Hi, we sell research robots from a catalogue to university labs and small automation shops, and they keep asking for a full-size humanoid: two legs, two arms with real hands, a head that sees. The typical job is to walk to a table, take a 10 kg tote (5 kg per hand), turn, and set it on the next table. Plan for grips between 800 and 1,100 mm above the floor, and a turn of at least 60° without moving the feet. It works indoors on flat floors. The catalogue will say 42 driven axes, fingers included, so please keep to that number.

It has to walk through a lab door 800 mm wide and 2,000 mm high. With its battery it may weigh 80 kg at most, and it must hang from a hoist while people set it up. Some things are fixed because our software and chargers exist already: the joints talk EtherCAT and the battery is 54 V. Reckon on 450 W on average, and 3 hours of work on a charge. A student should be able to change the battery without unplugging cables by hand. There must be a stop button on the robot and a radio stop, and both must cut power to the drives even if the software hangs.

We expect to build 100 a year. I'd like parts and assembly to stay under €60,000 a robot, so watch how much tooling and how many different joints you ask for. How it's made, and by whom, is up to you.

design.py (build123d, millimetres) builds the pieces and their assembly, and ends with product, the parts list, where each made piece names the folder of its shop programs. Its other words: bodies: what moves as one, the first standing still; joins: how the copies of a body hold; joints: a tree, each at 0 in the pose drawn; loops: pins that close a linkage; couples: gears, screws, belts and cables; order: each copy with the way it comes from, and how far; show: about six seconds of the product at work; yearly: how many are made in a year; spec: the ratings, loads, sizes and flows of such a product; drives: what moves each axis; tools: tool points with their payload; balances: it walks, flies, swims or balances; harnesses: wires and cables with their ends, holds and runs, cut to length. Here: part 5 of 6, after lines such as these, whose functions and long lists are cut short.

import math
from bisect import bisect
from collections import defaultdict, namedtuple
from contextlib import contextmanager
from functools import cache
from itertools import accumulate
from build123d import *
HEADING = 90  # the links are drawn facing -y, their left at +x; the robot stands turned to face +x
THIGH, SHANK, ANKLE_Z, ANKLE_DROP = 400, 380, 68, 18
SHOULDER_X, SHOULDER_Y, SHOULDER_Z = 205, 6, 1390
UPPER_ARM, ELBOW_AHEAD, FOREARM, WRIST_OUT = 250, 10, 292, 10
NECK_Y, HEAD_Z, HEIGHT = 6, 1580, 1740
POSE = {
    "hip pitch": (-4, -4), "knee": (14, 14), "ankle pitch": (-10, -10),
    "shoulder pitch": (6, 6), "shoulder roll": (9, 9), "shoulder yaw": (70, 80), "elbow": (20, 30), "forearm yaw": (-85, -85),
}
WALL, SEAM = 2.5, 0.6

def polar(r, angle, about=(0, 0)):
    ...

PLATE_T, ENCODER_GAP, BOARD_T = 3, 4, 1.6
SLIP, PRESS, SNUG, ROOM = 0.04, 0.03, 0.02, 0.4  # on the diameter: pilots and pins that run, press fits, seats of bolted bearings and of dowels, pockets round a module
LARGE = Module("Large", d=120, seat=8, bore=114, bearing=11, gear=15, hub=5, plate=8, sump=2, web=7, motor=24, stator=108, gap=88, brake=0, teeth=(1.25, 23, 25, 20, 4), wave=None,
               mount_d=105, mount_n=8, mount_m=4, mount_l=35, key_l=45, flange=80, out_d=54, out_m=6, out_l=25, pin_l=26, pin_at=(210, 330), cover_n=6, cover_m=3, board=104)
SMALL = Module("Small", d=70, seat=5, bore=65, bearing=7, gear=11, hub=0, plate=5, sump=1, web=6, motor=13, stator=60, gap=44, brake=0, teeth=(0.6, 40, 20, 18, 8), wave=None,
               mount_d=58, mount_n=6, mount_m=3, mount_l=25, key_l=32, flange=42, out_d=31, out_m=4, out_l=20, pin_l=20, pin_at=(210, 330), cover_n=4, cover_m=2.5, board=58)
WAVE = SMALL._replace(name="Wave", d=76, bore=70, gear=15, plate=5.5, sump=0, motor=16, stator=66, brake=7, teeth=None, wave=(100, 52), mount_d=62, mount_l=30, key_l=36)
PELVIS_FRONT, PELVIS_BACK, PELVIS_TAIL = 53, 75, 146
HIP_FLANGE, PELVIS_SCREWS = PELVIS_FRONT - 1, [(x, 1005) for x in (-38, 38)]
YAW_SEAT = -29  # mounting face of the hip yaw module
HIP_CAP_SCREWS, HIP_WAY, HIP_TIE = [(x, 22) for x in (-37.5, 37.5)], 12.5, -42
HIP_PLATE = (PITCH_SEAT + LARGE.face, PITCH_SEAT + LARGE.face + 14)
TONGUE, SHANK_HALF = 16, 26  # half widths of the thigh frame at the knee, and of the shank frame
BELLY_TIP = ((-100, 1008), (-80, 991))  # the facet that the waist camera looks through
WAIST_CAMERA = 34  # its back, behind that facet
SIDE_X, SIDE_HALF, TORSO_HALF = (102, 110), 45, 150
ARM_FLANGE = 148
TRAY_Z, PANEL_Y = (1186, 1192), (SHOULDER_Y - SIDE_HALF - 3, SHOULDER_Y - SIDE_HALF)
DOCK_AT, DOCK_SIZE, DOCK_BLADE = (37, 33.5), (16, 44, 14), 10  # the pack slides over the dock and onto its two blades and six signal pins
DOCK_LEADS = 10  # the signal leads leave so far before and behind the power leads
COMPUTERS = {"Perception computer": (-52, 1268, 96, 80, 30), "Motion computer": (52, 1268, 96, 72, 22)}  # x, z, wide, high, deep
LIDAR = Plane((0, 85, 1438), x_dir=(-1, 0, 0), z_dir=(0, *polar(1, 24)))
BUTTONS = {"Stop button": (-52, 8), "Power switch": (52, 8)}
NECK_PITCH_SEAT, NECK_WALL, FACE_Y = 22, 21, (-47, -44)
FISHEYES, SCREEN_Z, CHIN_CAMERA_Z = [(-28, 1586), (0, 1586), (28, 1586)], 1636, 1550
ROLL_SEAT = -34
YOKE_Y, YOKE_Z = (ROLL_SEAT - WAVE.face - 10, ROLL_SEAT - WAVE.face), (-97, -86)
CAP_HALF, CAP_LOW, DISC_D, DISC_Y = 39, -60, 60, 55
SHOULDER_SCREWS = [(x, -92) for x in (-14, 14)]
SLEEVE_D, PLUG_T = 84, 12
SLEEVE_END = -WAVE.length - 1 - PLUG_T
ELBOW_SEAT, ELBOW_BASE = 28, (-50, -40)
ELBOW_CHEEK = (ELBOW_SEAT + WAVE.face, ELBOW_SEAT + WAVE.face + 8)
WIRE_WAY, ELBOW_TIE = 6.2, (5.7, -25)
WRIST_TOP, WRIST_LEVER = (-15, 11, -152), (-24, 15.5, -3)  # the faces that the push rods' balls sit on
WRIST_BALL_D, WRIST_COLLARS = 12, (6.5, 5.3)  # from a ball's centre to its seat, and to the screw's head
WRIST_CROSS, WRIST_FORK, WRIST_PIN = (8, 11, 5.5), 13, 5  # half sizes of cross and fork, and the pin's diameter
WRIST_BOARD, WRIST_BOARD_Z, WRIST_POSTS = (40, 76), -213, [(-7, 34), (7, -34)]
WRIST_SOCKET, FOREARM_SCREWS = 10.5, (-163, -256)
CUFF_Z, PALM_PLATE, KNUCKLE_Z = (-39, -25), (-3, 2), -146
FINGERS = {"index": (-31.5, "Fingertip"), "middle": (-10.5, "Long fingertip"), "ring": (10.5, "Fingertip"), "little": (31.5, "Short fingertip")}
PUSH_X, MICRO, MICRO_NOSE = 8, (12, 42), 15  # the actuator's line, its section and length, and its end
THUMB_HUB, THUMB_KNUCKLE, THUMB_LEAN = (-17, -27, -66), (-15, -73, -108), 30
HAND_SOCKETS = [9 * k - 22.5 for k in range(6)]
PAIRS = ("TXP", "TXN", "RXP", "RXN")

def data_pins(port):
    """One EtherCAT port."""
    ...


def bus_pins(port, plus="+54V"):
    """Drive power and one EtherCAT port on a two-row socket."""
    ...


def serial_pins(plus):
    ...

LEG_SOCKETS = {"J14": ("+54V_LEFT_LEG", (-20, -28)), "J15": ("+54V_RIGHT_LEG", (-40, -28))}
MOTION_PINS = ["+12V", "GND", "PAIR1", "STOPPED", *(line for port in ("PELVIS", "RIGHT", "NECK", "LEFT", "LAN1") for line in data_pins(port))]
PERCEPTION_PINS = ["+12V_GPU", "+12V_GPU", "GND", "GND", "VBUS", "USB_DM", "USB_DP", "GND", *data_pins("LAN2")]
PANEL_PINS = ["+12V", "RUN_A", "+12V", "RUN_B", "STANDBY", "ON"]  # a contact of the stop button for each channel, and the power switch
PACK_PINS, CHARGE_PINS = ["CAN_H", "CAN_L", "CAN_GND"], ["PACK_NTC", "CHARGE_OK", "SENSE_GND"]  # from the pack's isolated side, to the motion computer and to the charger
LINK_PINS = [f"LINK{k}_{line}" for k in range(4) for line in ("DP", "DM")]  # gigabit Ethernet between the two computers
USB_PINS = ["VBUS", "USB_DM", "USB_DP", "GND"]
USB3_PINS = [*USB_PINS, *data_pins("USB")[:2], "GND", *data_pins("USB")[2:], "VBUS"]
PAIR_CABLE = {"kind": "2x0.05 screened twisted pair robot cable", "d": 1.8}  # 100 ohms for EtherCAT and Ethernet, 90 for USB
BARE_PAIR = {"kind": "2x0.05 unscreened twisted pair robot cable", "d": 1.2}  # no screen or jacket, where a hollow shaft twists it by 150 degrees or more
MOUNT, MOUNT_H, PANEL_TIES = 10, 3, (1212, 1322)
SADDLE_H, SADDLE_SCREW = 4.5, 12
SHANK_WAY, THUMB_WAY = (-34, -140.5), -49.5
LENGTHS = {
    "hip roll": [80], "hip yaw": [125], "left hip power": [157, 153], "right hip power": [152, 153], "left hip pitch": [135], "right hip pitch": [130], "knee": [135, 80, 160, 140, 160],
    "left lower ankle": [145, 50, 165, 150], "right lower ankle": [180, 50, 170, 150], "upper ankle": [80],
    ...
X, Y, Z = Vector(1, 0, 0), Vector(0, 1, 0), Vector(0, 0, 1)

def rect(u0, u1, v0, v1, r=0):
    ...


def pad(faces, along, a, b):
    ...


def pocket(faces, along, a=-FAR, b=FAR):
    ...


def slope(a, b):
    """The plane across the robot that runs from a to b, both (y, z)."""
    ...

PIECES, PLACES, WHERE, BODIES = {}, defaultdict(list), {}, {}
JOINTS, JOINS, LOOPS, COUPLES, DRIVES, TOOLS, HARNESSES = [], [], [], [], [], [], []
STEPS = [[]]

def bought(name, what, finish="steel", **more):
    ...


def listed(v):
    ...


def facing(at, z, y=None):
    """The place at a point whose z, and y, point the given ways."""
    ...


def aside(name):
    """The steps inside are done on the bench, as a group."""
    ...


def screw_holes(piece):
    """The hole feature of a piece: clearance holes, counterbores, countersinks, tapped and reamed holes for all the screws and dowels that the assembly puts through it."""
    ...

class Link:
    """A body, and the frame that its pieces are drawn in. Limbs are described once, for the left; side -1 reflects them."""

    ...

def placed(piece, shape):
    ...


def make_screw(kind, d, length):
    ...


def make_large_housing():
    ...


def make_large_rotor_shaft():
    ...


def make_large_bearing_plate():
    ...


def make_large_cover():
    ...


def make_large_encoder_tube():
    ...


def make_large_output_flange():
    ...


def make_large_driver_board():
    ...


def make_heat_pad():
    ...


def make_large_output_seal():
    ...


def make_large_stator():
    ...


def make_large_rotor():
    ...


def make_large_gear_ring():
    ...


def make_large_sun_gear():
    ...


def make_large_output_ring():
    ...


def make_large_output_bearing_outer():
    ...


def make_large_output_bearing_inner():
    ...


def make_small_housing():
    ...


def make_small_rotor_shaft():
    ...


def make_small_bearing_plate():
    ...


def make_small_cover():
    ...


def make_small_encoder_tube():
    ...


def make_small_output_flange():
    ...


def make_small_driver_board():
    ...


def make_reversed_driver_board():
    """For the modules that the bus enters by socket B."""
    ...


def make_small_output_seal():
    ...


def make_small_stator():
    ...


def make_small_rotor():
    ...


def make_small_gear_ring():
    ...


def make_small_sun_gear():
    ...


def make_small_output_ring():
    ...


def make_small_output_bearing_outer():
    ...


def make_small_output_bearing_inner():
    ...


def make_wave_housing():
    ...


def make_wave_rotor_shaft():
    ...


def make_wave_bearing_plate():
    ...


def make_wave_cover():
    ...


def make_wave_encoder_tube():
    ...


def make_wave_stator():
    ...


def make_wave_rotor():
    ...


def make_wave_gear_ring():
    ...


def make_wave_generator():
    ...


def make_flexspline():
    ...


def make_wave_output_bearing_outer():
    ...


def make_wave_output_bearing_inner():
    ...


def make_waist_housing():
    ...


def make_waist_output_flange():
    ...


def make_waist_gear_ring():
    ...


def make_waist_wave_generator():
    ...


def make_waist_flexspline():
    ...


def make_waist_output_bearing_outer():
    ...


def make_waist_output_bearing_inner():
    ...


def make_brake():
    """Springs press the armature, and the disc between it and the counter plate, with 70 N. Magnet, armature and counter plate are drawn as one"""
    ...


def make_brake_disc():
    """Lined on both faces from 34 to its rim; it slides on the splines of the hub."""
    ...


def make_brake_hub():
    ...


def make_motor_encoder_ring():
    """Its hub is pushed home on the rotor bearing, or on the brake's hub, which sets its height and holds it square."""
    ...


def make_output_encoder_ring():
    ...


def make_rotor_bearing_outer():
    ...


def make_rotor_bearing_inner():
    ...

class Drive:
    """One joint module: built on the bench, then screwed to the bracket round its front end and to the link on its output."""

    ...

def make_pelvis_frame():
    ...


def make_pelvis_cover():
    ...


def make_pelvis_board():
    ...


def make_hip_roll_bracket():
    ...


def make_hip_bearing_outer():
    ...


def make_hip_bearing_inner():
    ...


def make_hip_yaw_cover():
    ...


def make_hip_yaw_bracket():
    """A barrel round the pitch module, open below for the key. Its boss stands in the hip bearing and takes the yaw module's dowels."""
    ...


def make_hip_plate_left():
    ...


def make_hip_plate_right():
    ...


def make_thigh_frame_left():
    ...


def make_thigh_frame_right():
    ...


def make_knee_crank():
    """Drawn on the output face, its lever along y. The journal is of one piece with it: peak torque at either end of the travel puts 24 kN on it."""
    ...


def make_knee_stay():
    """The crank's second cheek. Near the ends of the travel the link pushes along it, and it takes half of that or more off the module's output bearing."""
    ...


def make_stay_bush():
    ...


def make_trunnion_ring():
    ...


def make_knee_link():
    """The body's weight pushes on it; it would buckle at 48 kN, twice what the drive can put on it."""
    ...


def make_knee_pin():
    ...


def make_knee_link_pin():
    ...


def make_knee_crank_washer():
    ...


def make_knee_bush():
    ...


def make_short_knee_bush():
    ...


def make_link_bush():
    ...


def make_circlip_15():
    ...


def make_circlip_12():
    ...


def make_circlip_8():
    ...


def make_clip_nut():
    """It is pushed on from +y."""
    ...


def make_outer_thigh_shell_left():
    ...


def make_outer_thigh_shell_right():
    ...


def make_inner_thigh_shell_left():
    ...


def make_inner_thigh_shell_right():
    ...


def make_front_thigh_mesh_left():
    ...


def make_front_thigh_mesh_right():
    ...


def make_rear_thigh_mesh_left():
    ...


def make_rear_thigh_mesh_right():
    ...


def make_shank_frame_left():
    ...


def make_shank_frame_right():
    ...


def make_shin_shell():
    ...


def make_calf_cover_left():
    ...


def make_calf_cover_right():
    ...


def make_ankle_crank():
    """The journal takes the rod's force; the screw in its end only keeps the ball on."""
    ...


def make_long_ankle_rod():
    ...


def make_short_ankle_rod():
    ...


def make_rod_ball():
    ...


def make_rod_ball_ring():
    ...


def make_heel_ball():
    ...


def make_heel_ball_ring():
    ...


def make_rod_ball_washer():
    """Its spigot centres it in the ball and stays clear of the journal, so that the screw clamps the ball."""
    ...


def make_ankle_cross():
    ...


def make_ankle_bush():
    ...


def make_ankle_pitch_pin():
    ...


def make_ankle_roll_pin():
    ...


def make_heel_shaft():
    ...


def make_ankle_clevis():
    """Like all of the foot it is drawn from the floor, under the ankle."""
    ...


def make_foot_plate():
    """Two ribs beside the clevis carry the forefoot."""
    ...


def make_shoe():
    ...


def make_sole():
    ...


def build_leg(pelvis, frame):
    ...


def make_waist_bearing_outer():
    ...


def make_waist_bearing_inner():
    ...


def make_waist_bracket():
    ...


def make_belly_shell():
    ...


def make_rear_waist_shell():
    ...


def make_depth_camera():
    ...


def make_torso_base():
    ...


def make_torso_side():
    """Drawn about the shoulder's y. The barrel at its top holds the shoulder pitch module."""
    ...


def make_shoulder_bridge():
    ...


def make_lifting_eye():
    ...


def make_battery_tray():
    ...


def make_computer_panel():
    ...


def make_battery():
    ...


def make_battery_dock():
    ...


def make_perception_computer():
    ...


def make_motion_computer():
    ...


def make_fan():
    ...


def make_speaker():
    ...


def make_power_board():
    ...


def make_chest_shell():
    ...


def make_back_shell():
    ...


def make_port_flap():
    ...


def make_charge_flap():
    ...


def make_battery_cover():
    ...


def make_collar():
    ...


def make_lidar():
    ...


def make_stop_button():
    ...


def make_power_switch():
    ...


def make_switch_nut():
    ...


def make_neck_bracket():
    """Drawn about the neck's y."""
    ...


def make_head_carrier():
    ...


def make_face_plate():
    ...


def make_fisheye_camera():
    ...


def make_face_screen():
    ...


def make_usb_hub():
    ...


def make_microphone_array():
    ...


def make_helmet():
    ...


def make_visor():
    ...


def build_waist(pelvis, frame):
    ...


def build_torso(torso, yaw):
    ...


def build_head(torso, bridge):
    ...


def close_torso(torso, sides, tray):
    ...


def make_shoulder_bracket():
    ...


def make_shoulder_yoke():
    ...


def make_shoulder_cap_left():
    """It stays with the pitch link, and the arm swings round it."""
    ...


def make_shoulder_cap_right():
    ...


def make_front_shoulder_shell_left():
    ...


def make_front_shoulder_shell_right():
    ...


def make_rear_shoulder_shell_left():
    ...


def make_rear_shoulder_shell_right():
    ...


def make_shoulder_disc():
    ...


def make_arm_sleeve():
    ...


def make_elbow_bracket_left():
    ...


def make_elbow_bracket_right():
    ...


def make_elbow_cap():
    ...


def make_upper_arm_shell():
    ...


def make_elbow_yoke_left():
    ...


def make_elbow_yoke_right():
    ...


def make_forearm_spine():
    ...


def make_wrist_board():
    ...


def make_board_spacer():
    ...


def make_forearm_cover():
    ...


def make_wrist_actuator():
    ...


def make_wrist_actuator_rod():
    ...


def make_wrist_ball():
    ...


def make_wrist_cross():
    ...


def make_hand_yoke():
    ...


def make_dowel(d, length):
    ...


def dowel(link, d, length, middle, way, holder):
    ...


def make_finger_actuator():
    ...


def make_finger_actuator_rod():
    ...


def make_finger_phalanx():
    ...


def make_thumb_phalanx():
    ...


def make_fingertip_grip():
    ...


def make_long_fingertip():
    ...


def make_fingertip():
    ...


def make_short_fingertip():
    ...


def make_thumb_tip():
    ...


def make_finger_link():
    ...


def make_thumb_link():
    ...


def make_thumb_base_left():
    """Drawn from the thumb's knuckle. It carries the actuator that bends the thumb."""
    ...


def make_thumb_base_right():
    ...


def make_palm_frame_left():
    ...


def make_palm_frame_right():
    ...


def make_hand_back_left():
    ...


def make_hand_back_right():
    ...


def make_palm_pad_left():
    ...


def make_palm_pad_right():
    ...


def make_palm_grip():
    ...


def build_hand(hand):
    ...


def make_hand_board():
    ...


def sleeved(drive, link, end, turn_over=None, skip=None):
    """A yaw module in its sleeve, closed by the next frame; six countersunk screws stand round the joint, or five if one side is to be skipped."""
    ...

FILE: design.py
def build_arm(torso, wall):
    shoulder = torso.axis("shoulder pitch", "shoulder", (SHOULDER_X, SHOULDER_Y, SHOULDER_Z), X)
    yoke = shoulder.axis("shoulder roll", "shoulder yoke", (0, 0, 0), -Y)
    upper = yoke.axis("shoulder yaw", "upper arm", (0, 0, 0), Z, zero=-90)
    elbow = upper.axis("elbow", "elbow", (0, -ELBOW_AHEAD, -UPPER_ARM), -X)
    fore = elbow.axis("forearm yaw", "forearm", (0, ELBOW_AHEAD, 0), Z, zero=90)
    cross = fore.axis("wrist pitch", "wrist cross", (WRIST_OUT, 0, -FOREARM), X)
    hand = cross.axis("wrist roll", "hand", (0, 0, 0), -Y)

    pitch = Drive(WAVE, "shoulder pitch", torso, shoulder, (ARM_FLANGE - WAVE.face, SHOULDER_Y, SHOULDER_Z), X, -Y, clock=Y)
    roll = Drive(WAVE, "shoulder roll", shoulder, yoke, (0, ROLL_SEAT, 0), -Y, -X, clock=-Z)
    yaw = Drive(WAVE, "shoulder yaw", upper, yoke, (0, 0, YOKE_Z[0] - WAVE.face), Z, (*polar(1, 150), 0), clock=-Y, board="Reversed")
    bend = Drive(WAVE, "elbow", upper, elbow, (ELBOW_SEAT, -ELBOW_AHEAD, -UPPER_ARM), X, (0, *polar(1, 60)), clock=(0, ELBOW_AHEAD, -44))
    twist = Drive(WAVE, "forearm yaw", fore, elbow, (0, 0, ELBOW_BASE[0] - WAVE.face), Z, X, clock=X, board="Reversed")
    whole_hand, hand_yoke, parts = build_hand(hand)

    pushers = {}
    with aside(fore.prefix + "forearm") as forearm:
        _, spine = sleeved(twist, fore, "Forearm spine", turn_over=Z)
        x = WRIST_OUT + WRIST_FORK
        fore.step([fore.has("Board spacer", facing((x, u * fore.side, WRIST_BOARD_Z + v), X)) for u, v in WRIST_POSTS], X * 20)
        board = fore.put("Wrist board", X * 30, at=facing((x + 4, 0, WRIST_BOARD_Z), X))
        fore.screws("Cap", 2.5, 10, [(x + 4 + BOARD_T, u * fore.side, WRIST_BOARD_Z + v) for u, v in WRIST_POSTS], -X, board, spine, 4 + BOARD_T)
        cross.put("Wrist cross", Z * -30)
        for side in (-1, 1):
            dowel(fore, WRIST_PIN, 10, (WRIST_OUT + side * (WRIST_FORK - 5), 0, -FOREARM), X * -side, spine)
        hand.step(whole_hand, Z * -40)
        dowel(hand, WRIST_PIN, 30, (0, 0, 0), Y, hand_yoke)
        for side, name in ((-1, "front"), (1, "rear")):
            top = Vector(WRIST_TOP[0], side * (WRIST_TOP[1] + WRIST_COLLARS[0]), WRIST_TOP[2])
            bottom = Vector(WRIST_OUT + WRIST_LEVER[0], side * (WRIST_LEVER[1] + WRIST_COLLARS[0]), WRIST_LEVER[2] - FOREARM)
            up = (top - bottom).normalized()
            case = fore.joint(f"{name} wrist actuator", f"{name} wrist actuator", top, Y, kind="ball").at(Pos(-top))
            rod = case.joint(f"{name} wrist rod", f"{name} wrist rod", bottom, -up, kind="slide", range=[-25, 25]).at(Pos(-bottom))
            rod.loop(hand, bottom, Y, type="ball")
            on_hand = Link(hand.name, fore.frame, fore.side)
            unit = [case.has("Wrist actuator", facing(top, up, Y)), rod.has("Wrist actuator rod", facing(bottom, up, Y)),
                    fore.has("Wrist ball", facing(top, Y * side)), on_hand.has("Wrist ball", facing(bottom, Y * side))]
            fore.step(unit, Y * 50 * side)
            for holder, end, through, into, deep in ((fore, top, unit[2], spine, WRIST_TOP[1]), (on_hand, bottom, unit[3], hand_yoke, 4.4)):
                holder.screws("Button", 4, 20 if holder is fore else 16, [end + Y * side * WRIST_COLLARS[1]], Y * -side, through, into, sum(WRIST_COLLARS), tap_through=deep)
            pushers[side] = unit[:2]
        cover = fore.put("Forearm cover", X * 50, turn_over=Z)
        fore.screws("Tapping", 2.9, 19, [(x - 10, 0, z) for z in FOREARM_SCREWS], X, spine, cover, 10, sunk=24)
    fore.drive("wrist pitch", pushers[-1], **{"with": fore.prefix + "wrist roll"})
    fore.drive("wrist roll", pushers[1], **{"with": fore.prefix + "wrist pitch"})

    with aside(elbow.prefix + "lower arm") as lower:
        fore.step(forearm)
        fork = elbow.put("Elbow yoke", Z * 20)
        twist.carry(fork, ELBOW_BASE[1] - ELBOW_BASE[0])
    with aside(upper.prefix + "arm") as arm:
        sleeve, frame = sleeved(yaw, upper, "Elbow bracket", skip=-X)
        bend.mount(frame)
        elbow.step(lower, X * WAVE.lift, Z * -90)
        bend.carry(fork, 8)
        upper.put("Elbow cap", X * -10, at=facing((ELBOW_SEAT - WAVE.length, -ELBOW_AHEAD, -UPPER_ARM), -X), glue=bend.cover)
        skin_tube = upper.put("Upper arm shell", Z * 200)
        upper.screws("Button", 4, 12, [(-SLEEVE_D / 2 - 2, 0, YOKE_Z[0] - WAVE.face + SLEEVE_END + PLUG_T / 2)], X, skin_tube, frame, 2 + (SLEEVE_D - WAVE.d - ROOM) / 2, sunk=9)
        hanger = yoke.put("Shoulder yoke", Z * 20)
        yaw.carry(hanger, YOKE_Z[1] - YOKE_Z[0])

    pitch.mount(wall, Z * -52, Y * -100)
    bracket = shoulder.put("Shoulder bracket", X * 20, turn_over=Y)
    pitch.carry(bracket, 16)
    roll.mount(bracket)
    cap = shoulder.put("Shoulder cap", (10, 0, 130))
    shoulder.screws("Cap", 3, 10, [(-47, 29, 14)], -Y, cap, bracket, 4)
    yoke.step(arm, Y * -WAVE.lift, Z * -100)
    roll.carry(hanger, YOKE_Y[1] - YOKE_Y[0])
    front = yoke.put("Front shoulder shell", Y * -60)
    yoke.screws("Flat", 3, 12, [(x, 1 - DISC_Y, -23) for x in (-11, 11)], Y, front, hanger, DISC_Y - 1 + YOKE_Y[0], tap_through=YOKE_Y[1] - YOKE_Y[0])
    rear = yoke.put("Rear shoulder shell", Y * 60)
    yoke.screws("Cap", 3, 10, [(x, 28, z) for x, z in SHOULDER_SCREWS], -Y, rear, hanger, 4, sunk=28)
    for side, panel in ((-1, front), (1, rear)):
        yoke.put("Shoulder disc", Y * 10 * side, at=facing((0, side * (DISC_Y - 1), 0), Y * side), glue=panel)
    TOOLS.append({"on": parts["palm"], "at": listed(hand.point((-12, 0, -125))), "payload_kg": 5})
    return dict(parts, group=arm, lower=lower, whole_hand=whole_hand, pitch=pitch, roll=roll, yaw=yaw, bend=bend, twist=twist, shoulder=shoulder, yoke=yoke, upper=upper, elbow=elbow, fore=fore,
                bracket=bracket, hanger=hanger, fork=fork, spine=spine, board=board, pushers=pushers)


# ---------------------------------------------------------------- wiring
End = namedtuple("End", "entry pins")


@bought("Tie mount", "self-adhesive cable tie mount 10 x 10", "black plastic", material="PA6", grams=0.3)
def make_tie_mount():
    with BuildPart() as p:
        pad(rect(-MOUNT / 2, MOUNT / 2, -MOUNT / 2, MOUNT / 2, 1), "z", 0, 0.8)
        pad(rect(-2, 2, -3, 3), "z", 0, MOUNT_H)
        pocket(rect(-1.6, 1.6, 0.8, MOUNT_H - 0.9), "x")
    return p.part


def step_of(copy, steps):
    for k, step in enumerate(steps):
        if found := step_of(copy, step["steps"]) if "group" in step else copy in step["put"] and (steps, k):
            return found


def tie(link, on, at, up, along, d=4.4, **more):
    """A cable tie, on a mount that is stuck on as soon as its piece is there."""
    mount = link.put("Tie mount", up * 6, at=facing(at, up, along), glue=on)
    step, (steps, k) = STEPS[0].pop(), step_of(on, STEPS[0])
    steps.insert(k + 1, step)
    return {"tie": mount, "at": listed(link.point(Vector(at) + up * (MOUNT_H + d / 2 + 0.1))), "along": listed(link.way(along)), **more}


@bought("Cable saddle", "screw-on cable tie saddle 22 x 10, for M3", "black plastic", material="PA6", grams=1)
def make_cable_saddle():
    with BuildPart() as p:
        pad(rect(-MOUNT / 2, SADDLE_SCREW + 5, -MOUNT / 2, MOUNT / 2, 2), "z", 0, 2)
        pad(rect(-3, 3, -4.5, 4.5), "z", 0, SADDLE_H)
        pocket(rect(-2.6, 2.6, 2, SADDLE_H - 1.3), "x")
        screw_holes("Cable saddle")
    return p.part


def saddle(link, on, at, up, along, d, thick):
    """A cable tie, on a saddle that is screwed on as soon as its piece is there."""
    seat = link.at(facing(at, up, along))
    mount = seat.put("Cable saddle", Z * 8)
    seat.screws("Button", 3, 6, [(SADDLE_SCREW, 0, 2)], -Z, mount, on, 2, tap_through=thick)
    steps, k = step_of(on, STEPS[0])
    steps[k + 1:k + 1] = [STEPS[0].pop(-2), STEPS[0].pop()]
    return {"tie": mount, "at": listed(seat.point(Z * (SADDLE_H + d / 2 + 0.1))), "along": listed(link.way(along))}


def laced(link, on, at, along):
    """A cable tie through two holes beside a groove."""
    return {"tie": on, "at": listed(link.point(at)), "along": listed(link.way(along))}


def led(link, *points):
    return [listed(link.point(p)) for p in points]


def socket(board, ref, pins, **more):
    return End({"board": board, "ref": ref, "keyed": "by length and label", **more}, pins)


def plug(link, on, by, at, out, row, pins, **more):
    return End({"on": on, "by": by, "at": listed(link.point(at)), "out": listed(link.way(out)), "row": listed(link.way(row)), "keyed": "by length and label", **more}, pins)


def rim(drive, **more):
    return socket(drive.board, "J1", bus_pins("A"), **more)


def hub(drive, **more):
    return socket(drive.board, "J2", bus_pins("B", "+54V_B" if drive.m is LARGE else "+54V"), **more)


def feed(drive, ref, **more):
    """An XT60 of a large module: J1 takes the leg's power in, J4 passes it on."""
    return socket(drive.board, ref, ["GND", "+54V"], **more)


def data_inlet(drive, **more):
    return socket(drive.board, "J3", data_pins("A"), **more)


def over_board(drive, *points):
    return led(drive.case, *((x * drive.case.side, y, drive.m.z_board - BOARD_T - 4) for x, y in points))


def bore(drive, y=0):
    return led(drive.case, (0, y, drive.m.z_board + 4), (0, y, 0))


def hollow(drive, y=0, **more):
    """From socket B through the encoder tube to the output."""
    return [hub(drive, fitted_in_place=True, **more), *bore(drive, y)]


COLOURS = {"GND": "black", "TXP": "yellow", "TXN": "orange", "RXP": "white", "RXN": "blue", "_DM": "white", "_DP": "green", "5_A": "yellow", "5_B": "green"}


def harness(name, after, *runs, gauge="AWG20 PTFE flex", amps=3, signal="AWG28 PTFE", pairs=None, cover="twisted", pair=PAIR_CABLE):
    """Runs lead from a plug over points and holds to a plug. Plugs are wired pin to pin, but what one EtherCAT port sends the next receives.
    Each fast pair is a cable of its own. Without a gauge, only those are laid."""
    entry, keys = {"name": name, "after": after, "ends": {}, "holds": {}, "runs": [], "wires": [], "cables": []}, {}
    lengths = iter(LENGTHS.get(name) or LENGTHS[name.removeprefix("left ").removeprefix("right ")])
    for run in runs:
        via = []
        for stop in run:
            if isinstance(stop, list):
                via.append(stop)
                continue
            kind = "ends" if isinstance(stop, End) else "holds"
            key = keys.setdefault(id(stop), f"{'X' if kind == 'ends' else 'T'}{len(entry[kind]) + 1}")
            entry[kind][key] = stop.entry if kind == "ends" else stop
            via += [key] if stop is run[-1] else [key, next(lengths, 0)]
        entry["runs"].append({"via": via, "cover": cover} if cover else via)
    for a, b, size, load in pairs or [(runs[0][0], runs[0][-1], gauge, amps)]:
        first, ends, cores = b.pins.index(a.pins[1]) - 1 if size and len(a.pins) != len(b.pins) else 0, (keys[id(a)], keys[id(b)]), []
        for k, net in enumerate(a.pins):
            crossed = net[-3:] in PAIRS and "board" in a.entry and "board" in b.entry
            j = [other[-3:] for other in b.pins].index(PAIRS[PAIRS.index(net[-3:]) - 2]) if crossed else k + first
            fast, power = net[-3:] in (*PAIRS, "_DM", "_DP"), net == "GND" or net[0] in "+V"
            if fast or size:
                label, colour = net if net == b.pins[j] else f"{net}>{b.pins[j]}", COLOURS.get(net[-3:], "red" if power else "grey")
                if fast:
                    cores.append([label, str(k + 1), str(j + 1), colour, 0.05])
                else:
                    entry["wires"].append([label, f"{ends[0]}.{k + 1}", f"{ends[1]}.{j + 1}", f"{size if power else signal} {colour}", load if power else 0.05])
        entry["cables"] += [{**pair, "from": ends[0], "to": ends[1], "cores": cores[k:k + 2]} for k in range(0, len(cores), 2)]
    HARNESSES.append({key: value for key, value in entry.items() if value})


LEG_POWER, DATA_ONLY = dict(gauge="AWG12 PTFE flex", amps=25), dict(gauge=None, amps=0)
HEAVY, HEAVY_PINS = "AWG18 PTFE flex", dict(amps=7)  # Micro-Fit terminals 43030-0038, with four of a housing loaded
LOOSE = dict(cover=None, pair=BARE_PAIR)  # the wires lie side by side in the bore, and each twists by itself


def wire_leg(pelvis, leg, board):
    side, hip, yoke, thigh, shank = pelvis.prefix, leg["hip"], leg["yoke"], leg["thigh"], leg["shank"]
    roll, yaw, pitch, knee = (leg[name] for name in ("roll", "yaw", "pitch", "knee"))
    harness(side + "hip roll", board, [socket(board, "J2" if pelvis.side > 0 else "J3", data_pins(side.strip().upper())), *over_board(roll, (-15.5, 60)), data_inlet(roll)], **DATA_ONLY)
    harness(side + "hip yaw", yaw.group, [*hollow(roll, 3), *led(hip, (0, 42, 7)), rim(yaw)], gauge=HEAVY, **LOOSE)
    harness(side + "hip power", pitch.group, [
        feed(roll, "J4", fitted_in_place=True), *bore(roll, -3), *led(hip, (0, 46, 18), (3, 38, 31)), tie(hip, yaw.cover, (18.5, 14.5, YAW_SEAT + SMALL.length), Z, -Y, 5.8),
        *led(hip, (13, 3, 32), (3, 1, 18), (3, 1, YAW_SEAT)), *led(yoke, (-10, 0, -47), (-27, 0, -49.5)), feed(pitch, "J1", fitted_in_place=True)], **LEG_POWER)
    harness(side + "hip pitch", pitch.group, [hub(yaw, fitted_in_place=True), *led(hip, (-3.5, 0, 10), (-3.5, -hip.side, YAW_SEAT)), *led(yoke, (-10, -3.5 * yoke.side, -47), (-29, -3.5 * yoke.side, -49.5)), *over_board(pitch, (-12, 52)), data_inlet(pitch)], **DATA_ONLY)
    first, second = laced(thigh, leg["plate"], (HIP_PLATE[1] - 3.9, 0, HIP_TIE), -Z), tie(thigh, leg["beam"], (0, 6, -78), Z, -X, 5.8, after=leg["plated"])
    power, data = (feed(pitch, "J4", after=pitch.group, fitted_in_place=True), feed(knee, "J1", after=leg["plated"])), (hub(pitch, after=pitch.group, fitted_in_place=True), data_inlet(knee, after=leg["plated"]))
    harness(side + "knee", leg["group"], [power[0], *bore(pitch, -3), *led(thigh, (53, 0, -10)), first, *led(thigh, (48, 0, -66)), second,
                                          *led(thigh, (-38, 24, -75), (-47, 50, -98), (-51, 68, -128)), *over_board(knee, (0, 58)), power[1]],
            [data[0], *bore(pitch, 3), *led(thigh, (55, 0, -6)), first], [second, *led(thigh, (-34, 24, -77), (-43, 50, -100), (-49, 66, -124 + 8 * thigh.side)), *over_board(knee, (-15.5, 54)), data[1]],
            pairs=[(*power, *LEG_POWER.values()), (*data, *DATA_ONLY.values())])
    away = [(-62, 3, -160), (-62, 12, -190)] if thigh.side > 0 else [(-58, -6, -138), (-62.5, -20, -146), (-62.5, -16, -170), (-62, 0, -194)]  # socket B faces down on the left and up on the right
    harness(side + "lower ankle", leg["plated"], [hub(knee, **HEAVY_PINS), *led(thigh, *away, (-57, 7, -214), (-40, 5, -228)),
                                                 *(tie(thigh, leg["beam"], (-TONGUE, y, z), -X, (0, lean, -1), 5.2) for y, z, lean in ((-2, -258, -0.3), (-13, -305, 0))),
                                                 *led(shank, (-36, -4, 0)), tie(shank, leg["shank_frame"], (-SHANK_HALF, -16, -52), -X, (0, -0.4, -1), 5.2),
                                                 *led(shank, (-34, -34, -109), (-36, -31, -142), (-34, -15, -164)), hub(leg["lower"], **HEAVY_PINS)], gauge=HEAVY, amps=5.5)
    harness(side + "upper ankle", leg["lower"].group, [rim(leg["lower"]), *led(shank, (-18, *SHANK_WAY), (18, *SHANK_WAY)), rim(leg["upper"], fitted_in_place=True)], gauge=HEAVY, **LOOSE)


def wire_hand(arm):
    hand, board, pins = arm["hand"], arm["hand_board"], serial_pins("+12V")
    end, top = MICRO_NOSE + MICRO[1], KNUCKLE_Z + MICRO_NOSE + MICRO[1]
    for y, name in zip(HAND_SOCKETS, ("index", "middle", "thumb", "swing", "ring", "little")):
        number, unit = HAND_SOCKETS.index(y * hand.side) + 2, arm["fingers"][name]
        if name == "thumb":
            way = [*led(hand, (0, y, -85), (-13, y, -81), (-17.3, -6, -66), (-17, -13, -53), (-16, -27, THUMB_WAY)), plug(arm["thumb"], unit, "lead", (PUSH_X, 0, end), Z, Y, pins)]
        elif name == "swing":
            way = [*led(hand, (0, y, -85), (-8, 12, -84)), plug(hand, unit, "lead", (THUMB_HUB[0] + PUSH_X, 20, THUMB_HUB[2] - MICRO[0] / 2), -Z, X, pins)]
        else:
            way = [plug(hand, unit, "lead", (PUSH_X, math.copysign(max(abs(y), abs(FINGERS[name][0]) - 4), y), top), Z, Y, pins)]
        harness(f"{hand.prefix}{name} lead", board, [socket(board, f"J{number}", serial_pins(f"+12V_{number}")), *way], gauge="AWG28 PTFE", amps=0.5, cover=None)


def wire_arm(torso, arm, chest):
    side, hand, shoulder, yoke, upper, elbow, fore = torso.prefix, torso.side, arm["shoulder"], arm["yoke"], arm["upper"], arm["elbow"], arm["fore"]
    port, board = side.strip().upper(), arm["board"]
    harness(side + "shoulder pitch", arm["pitch"].group, [
        socket(chest["power"], "J3" if hand > 0 else "J4", bus_pins(port, "+54V_" + port), **HEAVY_PINS), *led(torso, (64, -30, 1170), (82, -50, 1176)),
        *(tie(torso, chest["panel"], (104, PANEL_Y[0], z), -Y, Z) for z in PANEL_TIES), *led(torso, (84, -47, 1376)), rim(arm["pitch"], **HEAVY_PINS)], gauge=HEAVY, amps=7)
    harness(side + "shoulder roll", arm["roll"].group, [*hollow(arm["pitch"], **HEAVY_PINS), *led(shoulder, (-46, 8, 0), (-43, 24, 0)), rim(arm["roll"], **HEAVY_PINS)], gauge=HEAVY, amps=6, **LOOSE)
    harness(side + "shoulder yaw", arm["group"], [
        *hollow(arm["roll"], after=arm["roll"].group), *led(yoke, (0, -45, -10)), laced(yoke, arm["hanger"], (0, YOKE_Y[0] + 3.5, -42), -Z), *led(yoke, (0, -41, -68), (0, -14, -80)),
        *hollow(arm["yaw"], after=arm["yaw"].cover)[::-1]], amps=5, **LOOSE)
    harness(side + "elbow", arm["bend"].group, [rim(arm["yaw"], after=arm["yaw"].cover), *led(upper, (*polar(42, 150), -176), (-35, 19, -192), (-36, 13, -208)), rim(arm["bend"])], amps=4)
    harness(side + "forearm yaw", arm["lower"], [
        *hollow(arm["bend"]), *led(elbow, (38.5, 2, -10)), laced(elbow, arm["fork"], (ELBOW_CHEEK[1] - 3.1, *ELBOW_TIE), (0, ELBOW_AHEAD, -44)), *led(elbow, (35, 10, -44.5), (12, 10, -44.5)),
        *hollow(arm["twist"], after=arm["twist"].cover)[::-1]], **LOOSE)
    harness(side + "wrist", board, [rim(arm["twist"], after=arm["twist"].cover), *led(fore, (42, 0, -130), (36, 4 * hand, -146)), socket(board, "J1", bus_pins("A"), fitted_in_place=True)])
    for way, name in ((-1, "front"), (1, "rear")):
        unit, pins, ref = arm["pushers"][way][0], serial_pins("+54V"), "J4" if way == hand else "J3"
        case = Link(fore.name, WHERE[unit], hand)
        harness(f"{side}{name} wrist lead", unit, [socket(board, ref, serial_pins("+54V_" + ref)), *led(fore, (24, way * 33, -208), (4, way * 27, -178)),
                                                   plug(case, unit, "lead", (*polar(12, 30 * way), -20), (*polar(1, 30 * way), 0), Z, pins)], gauge="AWG24 PTFE", amps=0.8, cover="sleeve")
    harness(side + "hand", arm["whole_hand"], [socket(board, "J2", serial_pins("+12V"), fitted_in_place=True), *led(fore, (28, -10 * hand, -280), (25, -2 * hand, -304), (22, 0, -322)),
                                               socket(arm["hand_board"], "J1", serial_pins("+12V"), after=arm["hand_board"])], gauge="AWG24 silicone", amps=3, cover=None)
    wire_hand(arm)

def wire_body(pelvis, frame, legs, waist, torso, chest, head):
    power, board, panel = chest["power"], waist["hub"], chest["panel"]

    def port(name, by, x, way, pins):
        _, z, _, high, _ = COMPUTERS[name]
        return plug(torso, chest[name], by, (x, PANEL_Y[0] - 7, z + way * high / 2), Z * way, X, pins)

    thin = dict(gauge="AWG28 PTFE", amps=0.35)
    harness("waist roll", board, [socket(board, "J4", bus_pins("WAIST")), *led(pelvis, (0, 122, 990)), rim(waist["roll"])], gauge="AWG22 PTFE")
    harness("waist yaw", waist["yaw"].group, [*hollow(waist["roll"]), rim(waist["yaw"])], gauge="AWG22 PTFE")
    # Nothing holds the trunk's loose wires between the battery tray and the pelvis, so that the waist's turn spreads over all of that length.
    top, low = saddle(torso, chest["tray"], (-16, 0, TRAY_Z[0]), -Z, X, 9.4, TRAY_Z[1] - TRAY_Z[0]), saddle(pelvis, frame, (0, PELVIS_FRONT, 958), -Y, -Z, 8.4, LARGE.seat)
    source, sink = socket(power, "J2", bus_pins("PELVIS", "+54V_PELVIS")), socket(board, "J1", bus_pins("A"), fitted_in_place=True)
    host = port("Perception computer", "JST GH 10", -58, -1, USB3_PINS)
    camera = plug(waist["waist"].at(slope(*BELLY_TIP).location), waist["camera"], "JST GH 10", (0, 12, WAIST_CAMERA), Z, X, USB3_PINS, fitted_in_place=True)
    spread = {"at": listed(pelvis.point((0, 90, 931))), "along": listed(pelvis.way(Y)), "body": "pelvis"}
    feeds = {side: (socket(power, ref, ["GND", rail]), feed(legs[side]["roll"], "J1", fitted_in_place=True)) for side, (ref, (rail, _)) in zip((1, -1), LEG_SOCKETS.items())}
    harness("trunk", "@computers", [source, *led(torso, (-55, 0, 1172)), top, *led(torso, (-1, 0, 1162), (0, 1.5, 1115), (0, 1.5, 1030)), *led(pelvis, (0, 8, 1002), (0, 38, 984)), low, *led(pelvis, (0, 56, 931)), spread],
            [spread, *led(pelvis, (0, 108, 928), (0, 119, 939)), sink], [host, *led(torso, (-58, -47, 1182), (-54, -20, 1178), (-38, -3, 1179)), top],
            [top, *led(torso, (0, -4, 1162), (0, -4, 1115), (0, -4, 1030), (0, -22, 1012), (0, -44, 1030), (0, -48, 1048)), camera],
            [feeds[1][0], *led(torso, (-27, -13, 1177), (-37, -8, 1181), (-31, 0, 1179)), top], [feeds[-1][0], top], *([spread, *led(pelvis, (18 * side, 118, 937), (40 * side, 132, 957)), end] for side, (_, end) in feeds.items()),
            pairs=[(source, sink, "AWG22 PTFE flex", 3), (host, camera, *thin.values()), *((*ends, *LEG_POWER.values()) for ends in feeds.values())], cover=None)
    harness("motion computer", "@computers", [socket(power, "J6", MOTION_PINS), *led(torso, (48, -22, 1172), (51, -48, 1184)), port("Motion computer", "Micro-Fit 2x12", 52, -1, MOTION_PINS)], gauge="AWG22 PTFE", amps=1.4)
    harness("perception computer", "@computers", [socket(power, "J7", PERCEPTION_PINS), *led(torso, (-40, -43, 1172)), port("Perception computer", "Micro-Fit 2x6", -38, -1, PERCEPTION_PINS)], gauge="AWG22 PTFE", amps=1.8)
    seats = [torso.at(facing((x, PANEL_Y[0], z), -Y)) for x, z, *_ in COMPUTERS.values()]
    ends = [plug(seat, chest[name], "JST GH 8", (u, -26, 14), Z, Y, LINK_PINS) for seat, name, u in zip(seats, COMPUTERS, (32, -32))]
    harness("computer link", chest["speaker"], [ends[0], *led(seats[0], (52, -26, 38)), ends[1]], cover=None, **DATA_ONLY)
    dock = lambda way, pins: plug(torso, chest["dock"], "lead", (DOCK_AT[0], DOCK_AT[1] + way * DOCK_LEADS, TRAY_Z[1]), -Z, X, pins)
    harness("pack data", "@computers", [dock(-1, PACK_PINS), *led(torso, (44, 12, 1174), (76, -30, 1174), (79, -49, 1190)), port("Motion computer", "JST GH 3", 80, -1, PACK_PINS)])
    harness("charge data", "@tray", [dock(1, CHARGE_PINS), *led(torso, (32, 54, 1166)), socket(power, "J16", CHARGE_PINS)])
    pins = ["+SOUND", "GND"]
    harness("speaker", chest["speaker"], [plug(torso, chest["speaker"], "lead", (-15, PANEL_Y[0] - 9, 1178), Z, X, pins), port("Perception computer", "JST PH 2", -19, -1, pins)], gauge="AWG26 PTFE", amps=0.6)
    for name, (x, z, _, _, deep) in COMPUTERS.items():
        seat, pins = torso.at(facing((x, PANEL_Y[0], z), -Y)), ["+12V", "GND"]
        harness(name.split()[0].lower() + " fan", chest["speaker"], [plug(seat, chest[name + " fan"], "lead", (25, 10, deep + 7), X, Y, pins), *led(seat, (36, 4, deep + 7)),
                                                                     plug(seat, chest[name], "JST PH 2", (38, -8, 14), Z, X, pins)], gauge="AWG26 PTFE", amps=0.13)
    harness("neck yaw", head["yaw"].group, [socket(power, "J5", bus_pins("NECK", "+54V_NECK")), *led(torso, (37, -43, 1170), (18, -52, 1190)),
                                            *(tie(torso, panel, (0, PANEL_Y[0], z), -Y, Z) for z in PANEL_TIES), *led(torso, (0, -44, 1374)), rim(head["yaw"])], gauge="AWG22 PTFE", amps=1)
    neck, face, screen, usb = head["neck"], head["head"], head["Face screen"][0], head["USB hub"]
    harness("neck pitch", head["pitch"].group, [*hollow(head["yaw"]), tie(neck, head["bracket"], (NECK_WALL, NECK_Y + 6, 1492), -X, Z, after=head["bracket"]), *led(neck, (-10, 9, 1520)), rim(head["pitch"])], gauge="AWG22 PTFE", amps=0.5)
    harness("head", "@face", [port("Perception computer", "JST GH 10", -20, 1, USB3_PINS), *led(torso, (-16, -40, 1352), (-4, -2, 1366), (-2.5, NECK_Y + 2, 1392), (-2.5, NECK_Y - 1, 1440)),
                              tie(neck, head["bracket"], (NECK_WALL, NECK_Y - 6, 1492), -X, Z, after=head["bracket"]), *led(face, (6, -30, 1545), (0, -34, 1590), (0, -28, 1616)),
                              plug(face, usb, "JST GH 10", (0, FACE_Y[0], SCREEN_Z - 9), Y, X, USB3_PINS, fitted_in_place=True)], gauge="AWG26 PTFE", amps=0.8)
    y, under = FACE_Y[0] - 10, SCREEN_Z - 14
    for k, (unit, (x, z)) in enumerate(zip(head["Fisheye camera"], FISHEYES), 1):
        harness(f"fisheye {k}", usb, [plug(face, unit, "JST SH 4", (x, y, z + 10), Z, X, USB_PINS), plug(face, usb, "JST SH 4", (0.7 * x, y - 6, under), -Z, X, USB_PINS)], gauge="AWG28 PTFE", amps=0.1)
    harness("chin camera", screen, [plug(face, head["Depth camera"][0], "JST GH 10", (14, y - 5, CHIN_CAMERA_Z + 12.5), Z, Y, USB3_PINS), plug(face, usb, "JST GH 10", (11, y, under), -Z, Y, USB3_PINS)], **thin)
    harness("screen", screen, [plug(face, usb, "JST SH 4", (-24, y + 2, SCREEN_Z), -X, Z, USB_PINS), *led(face, (-37, y - 8, SCREEN_Z)), plug(face, screen, "JST SH 4", (-24, y - 17, SCREEN_Z), -X, Z, USB_PINS)], **thin)
    harness("microphones", "@helmet", [plug(face, head["Microphone array"], "lead", (0, -15, HEIGHT - 19), -Z, X, USB_PINS), *led(face, (0, -48, 1690)),
                                       plug(face, usb, "JST SH 4", (0, y - 6, SCREEN_Z + 14), Z, X, USB_PINS)], **thin)
    nape, pins = torso.at(LIDAR.location), ["+12V", "GND", *data_pins("LIDAR")]
    harness("lidar", "@collar", [port("Perception computer", "JST GH 6", -55, 1, pins), *led(torso, (-55, -34, 1358), (-56, 40, 1398)), plug(nape, head["lidar"], "JST GH 6", (32.5, -15, -25), X, Y, pins)], gauge="AWG26 PTFE", amps=0.6)
    fork = {"at": listed(torso.point((70, 58, 1376))), "along": listed(torso.way(-X)), "body": "torso"}
    source = socket(power, "J8", PANEL_PINS)
    stop, switch = (plug(nape, head[name], "solder", (*at, -13), -Z, X, pins, pitch=2) for (name, at), pins in zip(BUTTONS.items(), (PANEL_PINS[:4], PANEL_PINS[4:])))
    harness("buttons", "@collar", [source, *led(torso, (76, 38, 1167), (102, 57, 1176)), *(tie(torso, chest["sides"][1], (sum(SIDE_X) / 2, SHOULDER_Y + SIDE_HALF, z), Y, Z, 2.4) for z in PANEL_TIES), *led(torso, (104, 58, 1360)), fork],
            [fork, *led(torso, (52, 50, 1400)), stop], [fork, *led(torso, (-25, 54, 1378), (-50, 52, 1420)), switch], pairs=[(stop, source, "AWG26 PTFE", 0.2), (switch, source, "AWG26 PTFE", 0.1)], signal="AWG26 PTFE", cover=None)
    pins = ["GND", "VBAT"]
    harness("battery", "@tray", [socket(power, "J1", pins), *led(torso, (26, 33.5, 1149)), plug(torso, chest["dock"], "lead", (*DOCK_AT, TRAY_Z[1]), -Z, Y, pins, pitch=7)], gauge="8 mm2 silicone", amps=45, cover=None)


# ---------------------------------------------------------------- the robot
def build_robot():
    crouch = sum(length * (1 - math.cos(math.radians(POSE[name][0]))) for length, name in ((THIGH, "hip pitch"), (SHANK, "ankle pitch")))
    pelvis = Link("pelvis", Pos(0, 0, -crouch) * Rot(0, 0, HEADING))
    frame = pelvis.put("Pelvis frame")
    legs = {side: build_leg(pelvis.limb(side), frame) for side in (1, -1)}
    torso, waist = build_waist(pelvis, frame)
    chest = build_torso(torso, waist["yaw"])
    arms = {side: build_arm(torso.limb(side), chest["sides"][side]) for side in (1, -1)}
    head = build_head(torso, chest["bridge"])
    close_torso(torso, chest["sides"], chest["tray"])
    cover = pelvis.put("Pelvis cover", Y * 90)
    pelvis.screws("Cap", 3, 10, [(x, PELVIS_BACK + WALL, z) for x, z in PELVIS_SCREWS], -Y, cover, frame, WALL, sunk=72)
    wire_body(pelvis, frame, legs, waist, torso, chest, head)
    for side in (1, -1):
        wire_leg(pelvis.limb(side), legs[side], waist["hub"])
        wire_arm(torso.limb(side), arms[side], chest)


build_robot()


def limbs(*sides, **angles):
    return {f"{side} {name.replace('_', ' ')}": angle for side in sides or ("left", "right") for name, angle in angles.items()}


def stride(swings, stands, way):
    return {**limbs(swings, hip_pitch=-30, knee=48, ankle_pitch=-14, hip_roll=4, ankle_roll=-4, hip_yaw=8, shoulder_pitch=14),
            **limbs(stands, hip_pitch=0, knee=0, ankle_pitch=0, hip_roll=-3, ankle_roll=3, hip_yaw=0, shoulder_pitch=-24), "waist yaw": 6 * way, "waist roll": 4 * way}


STAND = {**limbs(hip_pitch=0, knee=0, ankle_pitch=0, hip_roll=0, ankle_roll=0, hip_yaw=0), "waist yaw": 0, "waist roll": 0}
CROUCH = limbs(hip_pitch=-46, knee=76, ankle_pitch=-30)
SHOW = [
    {"move": stride("left", "right", 1), "seconds": 0.8},
    {"move": stride("right", "left", -1), "seconds": 0.9},
    {"move": {**STAND, **CROUCH, **limbs(shoulder_pitch=-48, shoulder_roll=-4, shoulder_yaw=15, elbow=20, forearm_yaw=85, wrist_pitch=10, wrist_roll=12), "neck pitch": 12}, "seconds": 1.3},
    {"move": {**STAND, **limbs(shoulder_pitch=-36, elbow=50, wrist_pitch=-10), "waist yaw": 50, "neck yaw": 25}, "seconds": 1.3},
    {"move": {**limbs(shoulder_pitch=0, shoulder_roll=0, shoulder_yaw=0, elbow=0, forearm_yaw=0, wrist_pitch=0, wrist_roll=0), "waist yaw": 0, "neck yaw": 0, "neck pitch": 0}, "seconds": 1.3},
]

if __name__ == "__main__":
    assembly = Compound(children=[
        *placed("Large housing", make_large_housing()),  # Large housing
        *placed("Large rotor shaft", make_large_rotor_shaft()),  # Large rotor shaft
        *placed("Large bearing plate", make_large_bearing_plate()),  # Large bearing plate
        *placed("Large cover", make_large_cover()),  # Large cover
        *placed("Large encoder tube", make_large_encoder_tube()),  # Large encoder tube
        *placed("Large output flange", make_large_output_flange()),  # Large output flange
        *placed("Large driver board", make_large_driver_board()),  # Large driver board
        *placed("Heat pad", make_heat_pad()),  # Heat pad
        *placed("Large output seal", make_large_output_seal()),  # Large output seal
        *placed("Large stator", make_large_stator()),  # Large stator
        *placed("Large rotor", make_large_rotor()),  # Large rotor
        *placed("Large gear ring", make_large_gear_ring()),  # Large gear ring
        *placed("Large sun gear", make_large_sun_gear()),  # Large sun gear
        *placed("Large output ring", make_large_output_ring()),  # Large output ring
        *placed("Large output bearing outer", make_large_output_bearing_outer()),  # Large output bearing outer
        *placed("Large output bearing inner", make_large_output_bearing_inner()),  # Large output bearing inner
        *placed("Small housing", make_small_housing()),  # Small housing
        *placed("Small rotor shaft", make_small_rotor_shaft()),  # Small rotor shaft
        *placed("Small bearing plate", make_small_bearing_plate()),  # Small bearing plate
        *placed("Small cover", make_small_cover()),  # Small cover
        *placed("Small encoder tube", make_small_encoder_tube()),  # Small encoder tube
        *placed("Small output flange", make_small_output_flange()),  # Small output flange
        *placed("Small driver board", make_small_driver_board()),  # Small driver board
        *placed("Reversed driver board", make_reversed_driver_board()),  # Reversed driver board
        *placed("Small output seal", make_small_output_seal()),  # Small output seal
        *placed("Small stator", make_small_stator()),  # Small stator
        *placed("Small rotor", make_small_rotor()),  # Small rotor
        *placed("Small gear ring", make_small_gear_ring()),  # Small gear ring
        *placed("Small sun gear", make_small_sun_gear()),  # Small sun gear
        *placed("Small output ring", make_small_output_ring()),  # Small output ring
        *placed("Small output bearing outer", make_small_output_bearing_outer()),  # Small output bearing outer
        *placed("Small output bearing inner", make_small_output_bearing_inner()),  # Small output bearing inner
        *placed("Wave housing", make_wave_housing()),  # Wave housing
        *placed("Wave rotor shaft", make_wave_rotor_shaft()),  # Wave rotor shaft
        *placed("Wave bearing plate", make_wave_bearing_plate()),  # Wave bearing plate
        *placed("Wave cover", make_wave_cover()),  # Wave cover
        *placed("Wave encoder tube", make_wave_encoder_tube()),  # Wave encoder tube
        *placed("Wave stator", make_wave_stator()),  # Wave stator
        *placed("Wave rotor", make_wave_rotor()),  # Wave rotor
        *placed("Wave gear ring", make_wave_gear_ring()),  # Wave gear ring
        *placed("Wave generator", make_wave_generator()),  # Wave generator
        *placed("Flexspline", make_flexspline()),  # Flexspline
        *placed("Wave output bearing outer", make_wave_output_bearing_outer()),  # Wave output bearing outer
        *placed("Wave output bearing inner", make_wave_output_bearing_inner()),  # Wave output bearing inner
        *placed("Waist housing", make_waist_housing()),  # Waist housing
        *placed("Waist output flange", make_waist_output_flange()),  # Waist output flange
        *placed("Waist gear ring", make_waist_gear_ring()),  # Waist gear ring
        *placed("Waist wave generator", make_waist_wave_generator()),  # Waist wave generator
        *placed("Waist flexspline", make_waist_flexspline()),  # Waist flexspline
        *placed("Waist output bearing outer", make_waist_output_bearing_outer()),  # Waist output bearing outer
        *placed("Waist output bearing inner", make_waist_output_bearing_inner()),  # Waist output bearing inner
        *placed("Brake", make_brake()),  # Brake
        *placed("Brake disc", make_brake_disc()),  # Brake disc
        *placed("Brake hub", make_brake_hub()),  # Brake hub
        *placed("Motor encoder ring", make_motor_encoder_ring()),  # Motor encoder ring
        *placed("Output encoder ring", make_output_encoder_ring()),  # Output encoder ring
        *placed("Rotor bearing outer", make_rotor_bearing_outer()),  # Rotor bearing outer
        *placed("Rotor bearing inner", make_rotor_bearing_inner()),  # Rotor bearing inner
        *placed("Pelvis frame", make_pelvis_frame()),  # Pelvis frame
        *placed("Pelvis cover", make_pelvis_cover()),  # Pelvis cover
        *placed("Pelvis board", make_pelvis_board()),  # Pelvis board
        *placed("Hip roll bracket", make_hip_roll_bracket()),  # Hip roll bracket
        *placed("Hip bearing outer", make_hip_bearing_outer()),  # Hip bearing outer
        *placed("Hip bearing inner", make_hip_bearing_inner()),  # Hip bearing inner
        *placed("Hip yaw cover", make_hip_yaw_cover()),  # Hip yaw cover
        *placed("Hip yaw bracket", make_hip_yaw_bracket()),  # Hip yaw bracket
        *placed("Hip plate left", make_hip_plate_left()),  # Hip plate left
        *placed("Hip plate right", make_hip_plate_right()),  # Hip plate right
        *placed("Thigh frame left", make_thigh_frame_left()),  # Thigh frame left
        *placed("Thigh frame right", make_thigh_frame_right()),  # Thigh frame right
        *placed("Knee crank", make_knee_crank()),  # Knee crank
        *placed("Knee stay", make_knee_stay()),  # Knee stay
        *placed("Stay bush", make_stay_bush()),  # Stay bush
        *placed("Trunnion ring", make_trunnion_ring()),  # Trunnion ring
        *placed("Knee link", make_knee_link()),  # Knee link
        *placed("Knee pin", make_knee_pin()),  # Knee pin
        *placed("Knee link pin", make_knee_link_pin()),  # Knee link pin
        *placed("Knee crank washer", make_knee_crank_washer()),  # Knee crank washer
        *placed("Knee bush", make_knee_bush()),  # Knee bush
        *placed("Short knee bush", make_short_knee_bush()),  # Short knee bush
        *placed("Link bush", make_link_bush()),  # Link bush
        *placed("Circlip 15", make_circlip_15()),  # Circlip 15
        *placed("Circlip 12", make_circlip_12()),  # Circlip 12
        *placed("Circlip 8", make_circlip_8()),  # Circlip 8
        *placed("Clip nut", make_clip_nut()),  # Clip nut
        *placed("Outer thigh shell left", make_outer_thigh_shell_left()),  # Outer thigh shell left
        *placed("Outer thigh shell right", make_outer_thigh_shell_right()),  # Outer thigh shell right
        *placed("Inner thigh shell left", make_inner_thigh_shell_left()),  # Inner thigh shell left
        *placed("Inner thigh shell right", make_inner_thigh_shell_right()),  # Inner thigh shell right
        *placed("Front thigh mesh left", make_front_thigh_mesh_left()),  # Front thigh mesh left
        *placed("Front thigh mesh right", make_front_thigh_mesh_right()),  # Front thigh mesh right
        *placed("Rear thigh mesh left", make_rear_thigh_mesh_left()),  # Rear thigh mesh left
        *placed("Rear thigh mesh right", make_rear_thigh_mesh_right()),  # Rear thigh mesh right
        *placed("Shank frame left", make_shank_frame_left()),  # Shank frame left
        *placed("Shank frame right", make_shank_frame_right()),  # Shank frame right
        *placed("Shin shell", make_shin_shell()),  # Shin shell
        *placed("Calf cover left", make_calf_cover_left()),  # Calf cover left
        *placed("Calf cover right", make_calf_cover_right()),  # Calf cover right
        *placed("Ankle crank", make_ankle_crank()),  # Ankle crank
        *placed("Long ankle rod", make_long_ankle_rod()),  # Long ankle rod
        *placed("Short ankle rod", make_short_ankle_rod()),  # Short ankle rod
        *placed("Rod ball", make_rod_ball()),  # Rod ball
        *placed("Rod ball ring", make_rod_ball_ring()),  # Rod ball ring
        *placed("Heel ball", make_heel_ball()),  # Heel ball
        *placed("Heel ball ring", make_heel_ball_ring()),  # Heel ball ring
        *placed("Rod ball washer", make_rod_ball_washer()),  # Rod ball washer
        *placed("Ankle cross", make_ankle_cross()),  # Ankle cross
        *placed("Ankle bush", make_ankle_bush()),  # Ankle bush
        *placed("Ankle pitch pin", make_ankle_pitch_pin()),  # Ankle pitch pin
        *placed("Ankle roll pin", make_ankle_roll_pin()),  # Ankle roll pin
        *placed("Heel shaft", make_heel_shaft()),  # Heel shaft
        *placed("Ankle clevis", make_ankle_clevis()),  # Ankle clevis
        *placed("Foot plate", make_foot_plate()),  # Foot plate
        *placed("Shoe", make_shoe()),  # Shoe
        *placed("Sole", make_sole()),  # Sole
        *placed("Waist bearing outer", make_waist_bearing_outer()),  # Waist bearing outer
        *placed("Waist bearing inner", make_waist_bearing_inner()),  # Waist bearing inner
        *placed("Waist bracket", make_waist_bracket()),  # Waist bracket
        *placed("Belly shell", make_belly_shell()),  # Belly shell
        *placed("Rear waist shell", make_rear_waist_shell()),  # Rear waist shell
        *placed("Depth camera", make_depth_camera()),  # Depth camera
        *placed("Torso base", make_torso_base()),  # Torso base
        *placed("Torso side", make_torso_side()),  # Torso side
        *placed("Shoulder bridge", make_shoulder_bridge()),  # Shoulder bridge
        *placed("Lifting eye", make_lifting_eye()),  # Lifting eye
        *placed("Battery tray", make_battery_tray()),  # Battery tray
        *placed("Computer panel", make_computer_panel()),  # Computer panel
        *placed("Battery", make_battery()),  # Battery
        *placed("Battery dock", make_battery_dock()),  # Battery dock
        *placed("Perception computer", make_perception_computer()),  # Perception computer
        *placed("Motion computer", make_motion_computer()),  # Motion computer
        *placed("Fan", make_fan()),  # Fan
        *placed("Speaker", make_speaker()),  # Speaker
        *placed("Power board", make_power_board()),  # Power board
        *placed("Chest shell", make_chest_shell()),  # Chest shell
        *placed("Back shell", make_back_shell()),  # Back shell
        *placed("Port flap", make_port_flap()),  # Port flap
        *placed("Charge flap", make_charge_flap()),  # Charge flap
        *placed("Battery cover", make_battery_cover()),  # Battery cover
        *placed("Collar", make_collar()),  # Collar
        *placed("Lidar", make_lidar()),  # Lidar
        *placed("Stop button", make_stop_button()),  # Stop button
        *placed("Power switch", make_power_switch()),  # Power switch
        *placed("Switch nut", make_switch_nut()),  # Switch nut
        *placed("Neck bracket", make_neck_bracket()),  # Neck bracket
        *placed("Head carrier", make_head_carrier()),  # Head carrier
        *placed("Face plate", make_face_plate()),  # Face plate
        *placed("Fisheye camera", make_fisheye_camera()),  # Fisheye camera
        *placed("Face screen", make_face_screen()),  # Face screen
        *placed("USB hub", make_usb_hub()),  # USB hub
        *placed("Microphone array", make_microphone_array()),  # Microphone array
        *placed("Helmet", make_helmet()),  # Helmet
        *placed("Visor", make_visor()),  # Visor
        *placed("Shoulder bracket", make_shoulder_bracket()),  # Shoulder bracket
        *placed("Shoulder yoke", make_shoulder_yoke()),  # Shoulder yoke
        *placed("Shoulder cap left", make_shoulder_cap_left()),  # Shoulder cap left
        *placed("Shoulder cap right", make_shoulder_cap_right()),  # Shoulder cap right
        *placed("Front shoulder shell left", make_front_shoulder_shell_left()),  # Front shoulder shell left
        *placed("Front shoulder shell right", make_front_shoulder_shell_right()),  # Front shoulder shell right
        *placed("Rear shoulder shell left", make_rear_shoulder_shell_left()),  # Rear shoulder shell left
        *placed("Rear shoulder shell right", make_rear_shoulder_shell_right()),  # Rear shoulder shell right
        *placed("Shoulder disc", make_shoulder_disc()),  # Shoulder disc
        *placed("Arm sleeve", make_arm_sleeve()),  # Arm sleeve
        *placed("Elbow bracket left", make_elbow_bracket_left()),  # Elbow bracket left
        *placed("Elbow bracket right", make_elbow_bracket_right()),  # Elbow bracket right
        *placed("Elbow cap", make_elbow_cap()),  # Elbow cap
        *placed("Upper arm shell", make_upper_arm_shell()),  # Upper arm shell
        *placed("Elbow yoke left", make_elbow_yoke_left()),  # Elbow yoke left
        *placed("Elbow yoke right", make_elbow_yoke_right()),  # Elbow yoke right
        *placed("Forearm spine", make_forearm_spine()),  # Forearm spine
        *placed("Wrist board", make_wrist_board()),  # Wrist board
        *placed("Board spacer", make_board_spacer()),  # Board spacer
        *placed("Forearm cover", make_forearm_cover()),  # Forearm cover
        *placed("Wrist actuator", make_wrist_actuator()),  # Wrist actuator
        *placed("Wrist actuator rod", make_wrist_actuator_rod()),  # Wrist actuator rod
        *placed("Wrist ball", make_wrist_ball()),  # Wrist ball
        *placed("Wrist cross", make_wrist_cross()),  # Wrist cross
        *placed("Hand yoke", make_hand_yoke()),  # Hand yoke
        *placed("Finger actuator", make_finger_actuator()),  # Finger actuator
        *placed("Finger actuator rod", make_finger_actuator_rod()),  # Finger actuator rod
        *placed("Finger phalanx", make_finger_phalanx()),  # Finger phalanx
        *placed("Thumb phalanx", make_thumb_phalanx()),  # Thumb phalanx
        *placed("Long fingertip", make_long_fingertip()),  # Long fingertip
        *placed("Fingertip", make_fingertip()),  # Fingertip
        *placed("Short fingertip", make_short_fingertip()),  # Short fingertip
        *placed("Thumb tip", make_thumb_tip()),  # Thumb tip
        *placed("Finger link", make_finger_link()),  # Finger link
        *placed("Thumb link", make_thumb_link()),  # Thumb link
        *placed("Thumb base left", make_thumb_base_left()),  # Thumb base left
        *placed("Thumb base right", make_thumb_base_right()),  # Thumb base right
        *placed("Palm frame left", make_palm_frame_left()),  # Palm frame left
        *placed("Palm frame right", make_palm_frame_right()),  # Palm frame right
        *placed("Hand back left", make_hand_back_left()),  # Hand back left
        *placed("Hand back right", make_hand_back_right()),  # Hand back right
        *placed("Palm pad left", make_palm_pad_left()),  # Palm pad left
        *placed("Palm pad right", make_palm_pad_right()),  # Palm pad right
        *placed("Palm grip", make_palm_grip()),  # Palm grip
        *placed("Fingertip grip", make_fingertip_grip()),  # Fingertip grip
        *placed("Hand board", make_hand_board()),  # Hand board
        *placed("Tie mount", make_tie_mount()),  # Tie mount
        *placed("Cable saddle", make_cable_saddle()),  # Cable saddle
        *placed("Hard dowel 4x45", make_dowel(4, 45)),  # Hard dowel 4x45
        *placed("Hard dowel 6x26", make_dowel(6, 26)),  # Hard dowel 6x26
        *placed("Hard dowel 6x20", make_dowel(6, 20)),  # Hard dowel 6x20
        *placed("Cap screw M2.5x6", make_screw("Cap", 2.5, 6)),  # Cap screw M2.5x6
        *placed("Cap screw M3x16", make_screw("Cap", 3, 16)),  # Cap screw M3x16
        *placed("Hard dowel 3x32", make_dowel(3, 32)),  # Hard dowel 3x32
        *placed("Hard dowel 4x20", make_dowel(4, 20)),  # Hard dowel 4x20
        *placed("Cap screw M2.5x16", make_screw("Cap", 2.5, 16)),  # Cap screw M2.5x16
        *placed("Flat screw M6x16", make_screw("Flat", 6, 16)),  # Flat screw M6x16
        *placed("Tapping screw 2.9x13", make_screw("Tapping", 2.9, 13)),  # Tapping screw 2.9x13
        *placed("Cap screw M3x25", make_screw("Cap", 3, 25)),  # Cap screw M3x25
        *placed("Cap screw M4x20", make_screw("Cap", 4, 20)),  # Cap screw M4x20
        *placed("Cap screw M5x16", make_screw("Cap", 5, 16)),  # Cap screw M5x16
        *placed("Cap screw M4x35", make_screw("Cap", 4, 35)),  # Cap screw M4x35
        *placed("Flat screw M6x30", make_screw("Flat", 6, 30)),  # Flat screw M6x30
        *placed("Flat screw M3x6", make_screw("Flat", 3, 6)),  # Flat screw M3x6
        *placed("Cap screw M6x16", make_screw("Cap", 6, 16)),  # Cap screw M6x16

        *placed("Button screw M3x8", make_screw("Button", 3, 8)),  # Button screw M3x8
        *placed("Tapping screw 2.9x19", make_screw("Tapping", 2.9, 19)),  # Tapping screw 2.9x19
        *placed("Cap screw M3x10", make_screw("Cap", 3, 10)),  # Cap screw M3x10
        *placed("Cap screw M6x25", make_screw("Cap", 6, 25)),  # Cap screw M6x25
        *placed("Cap screw M4x16", make_screw("Cap", 4, 16)),  # Cap screw M4x16
        *placed("Cap screw M4x12", make_screw("Cap", 4, 12)),  # Cap screw M4x12
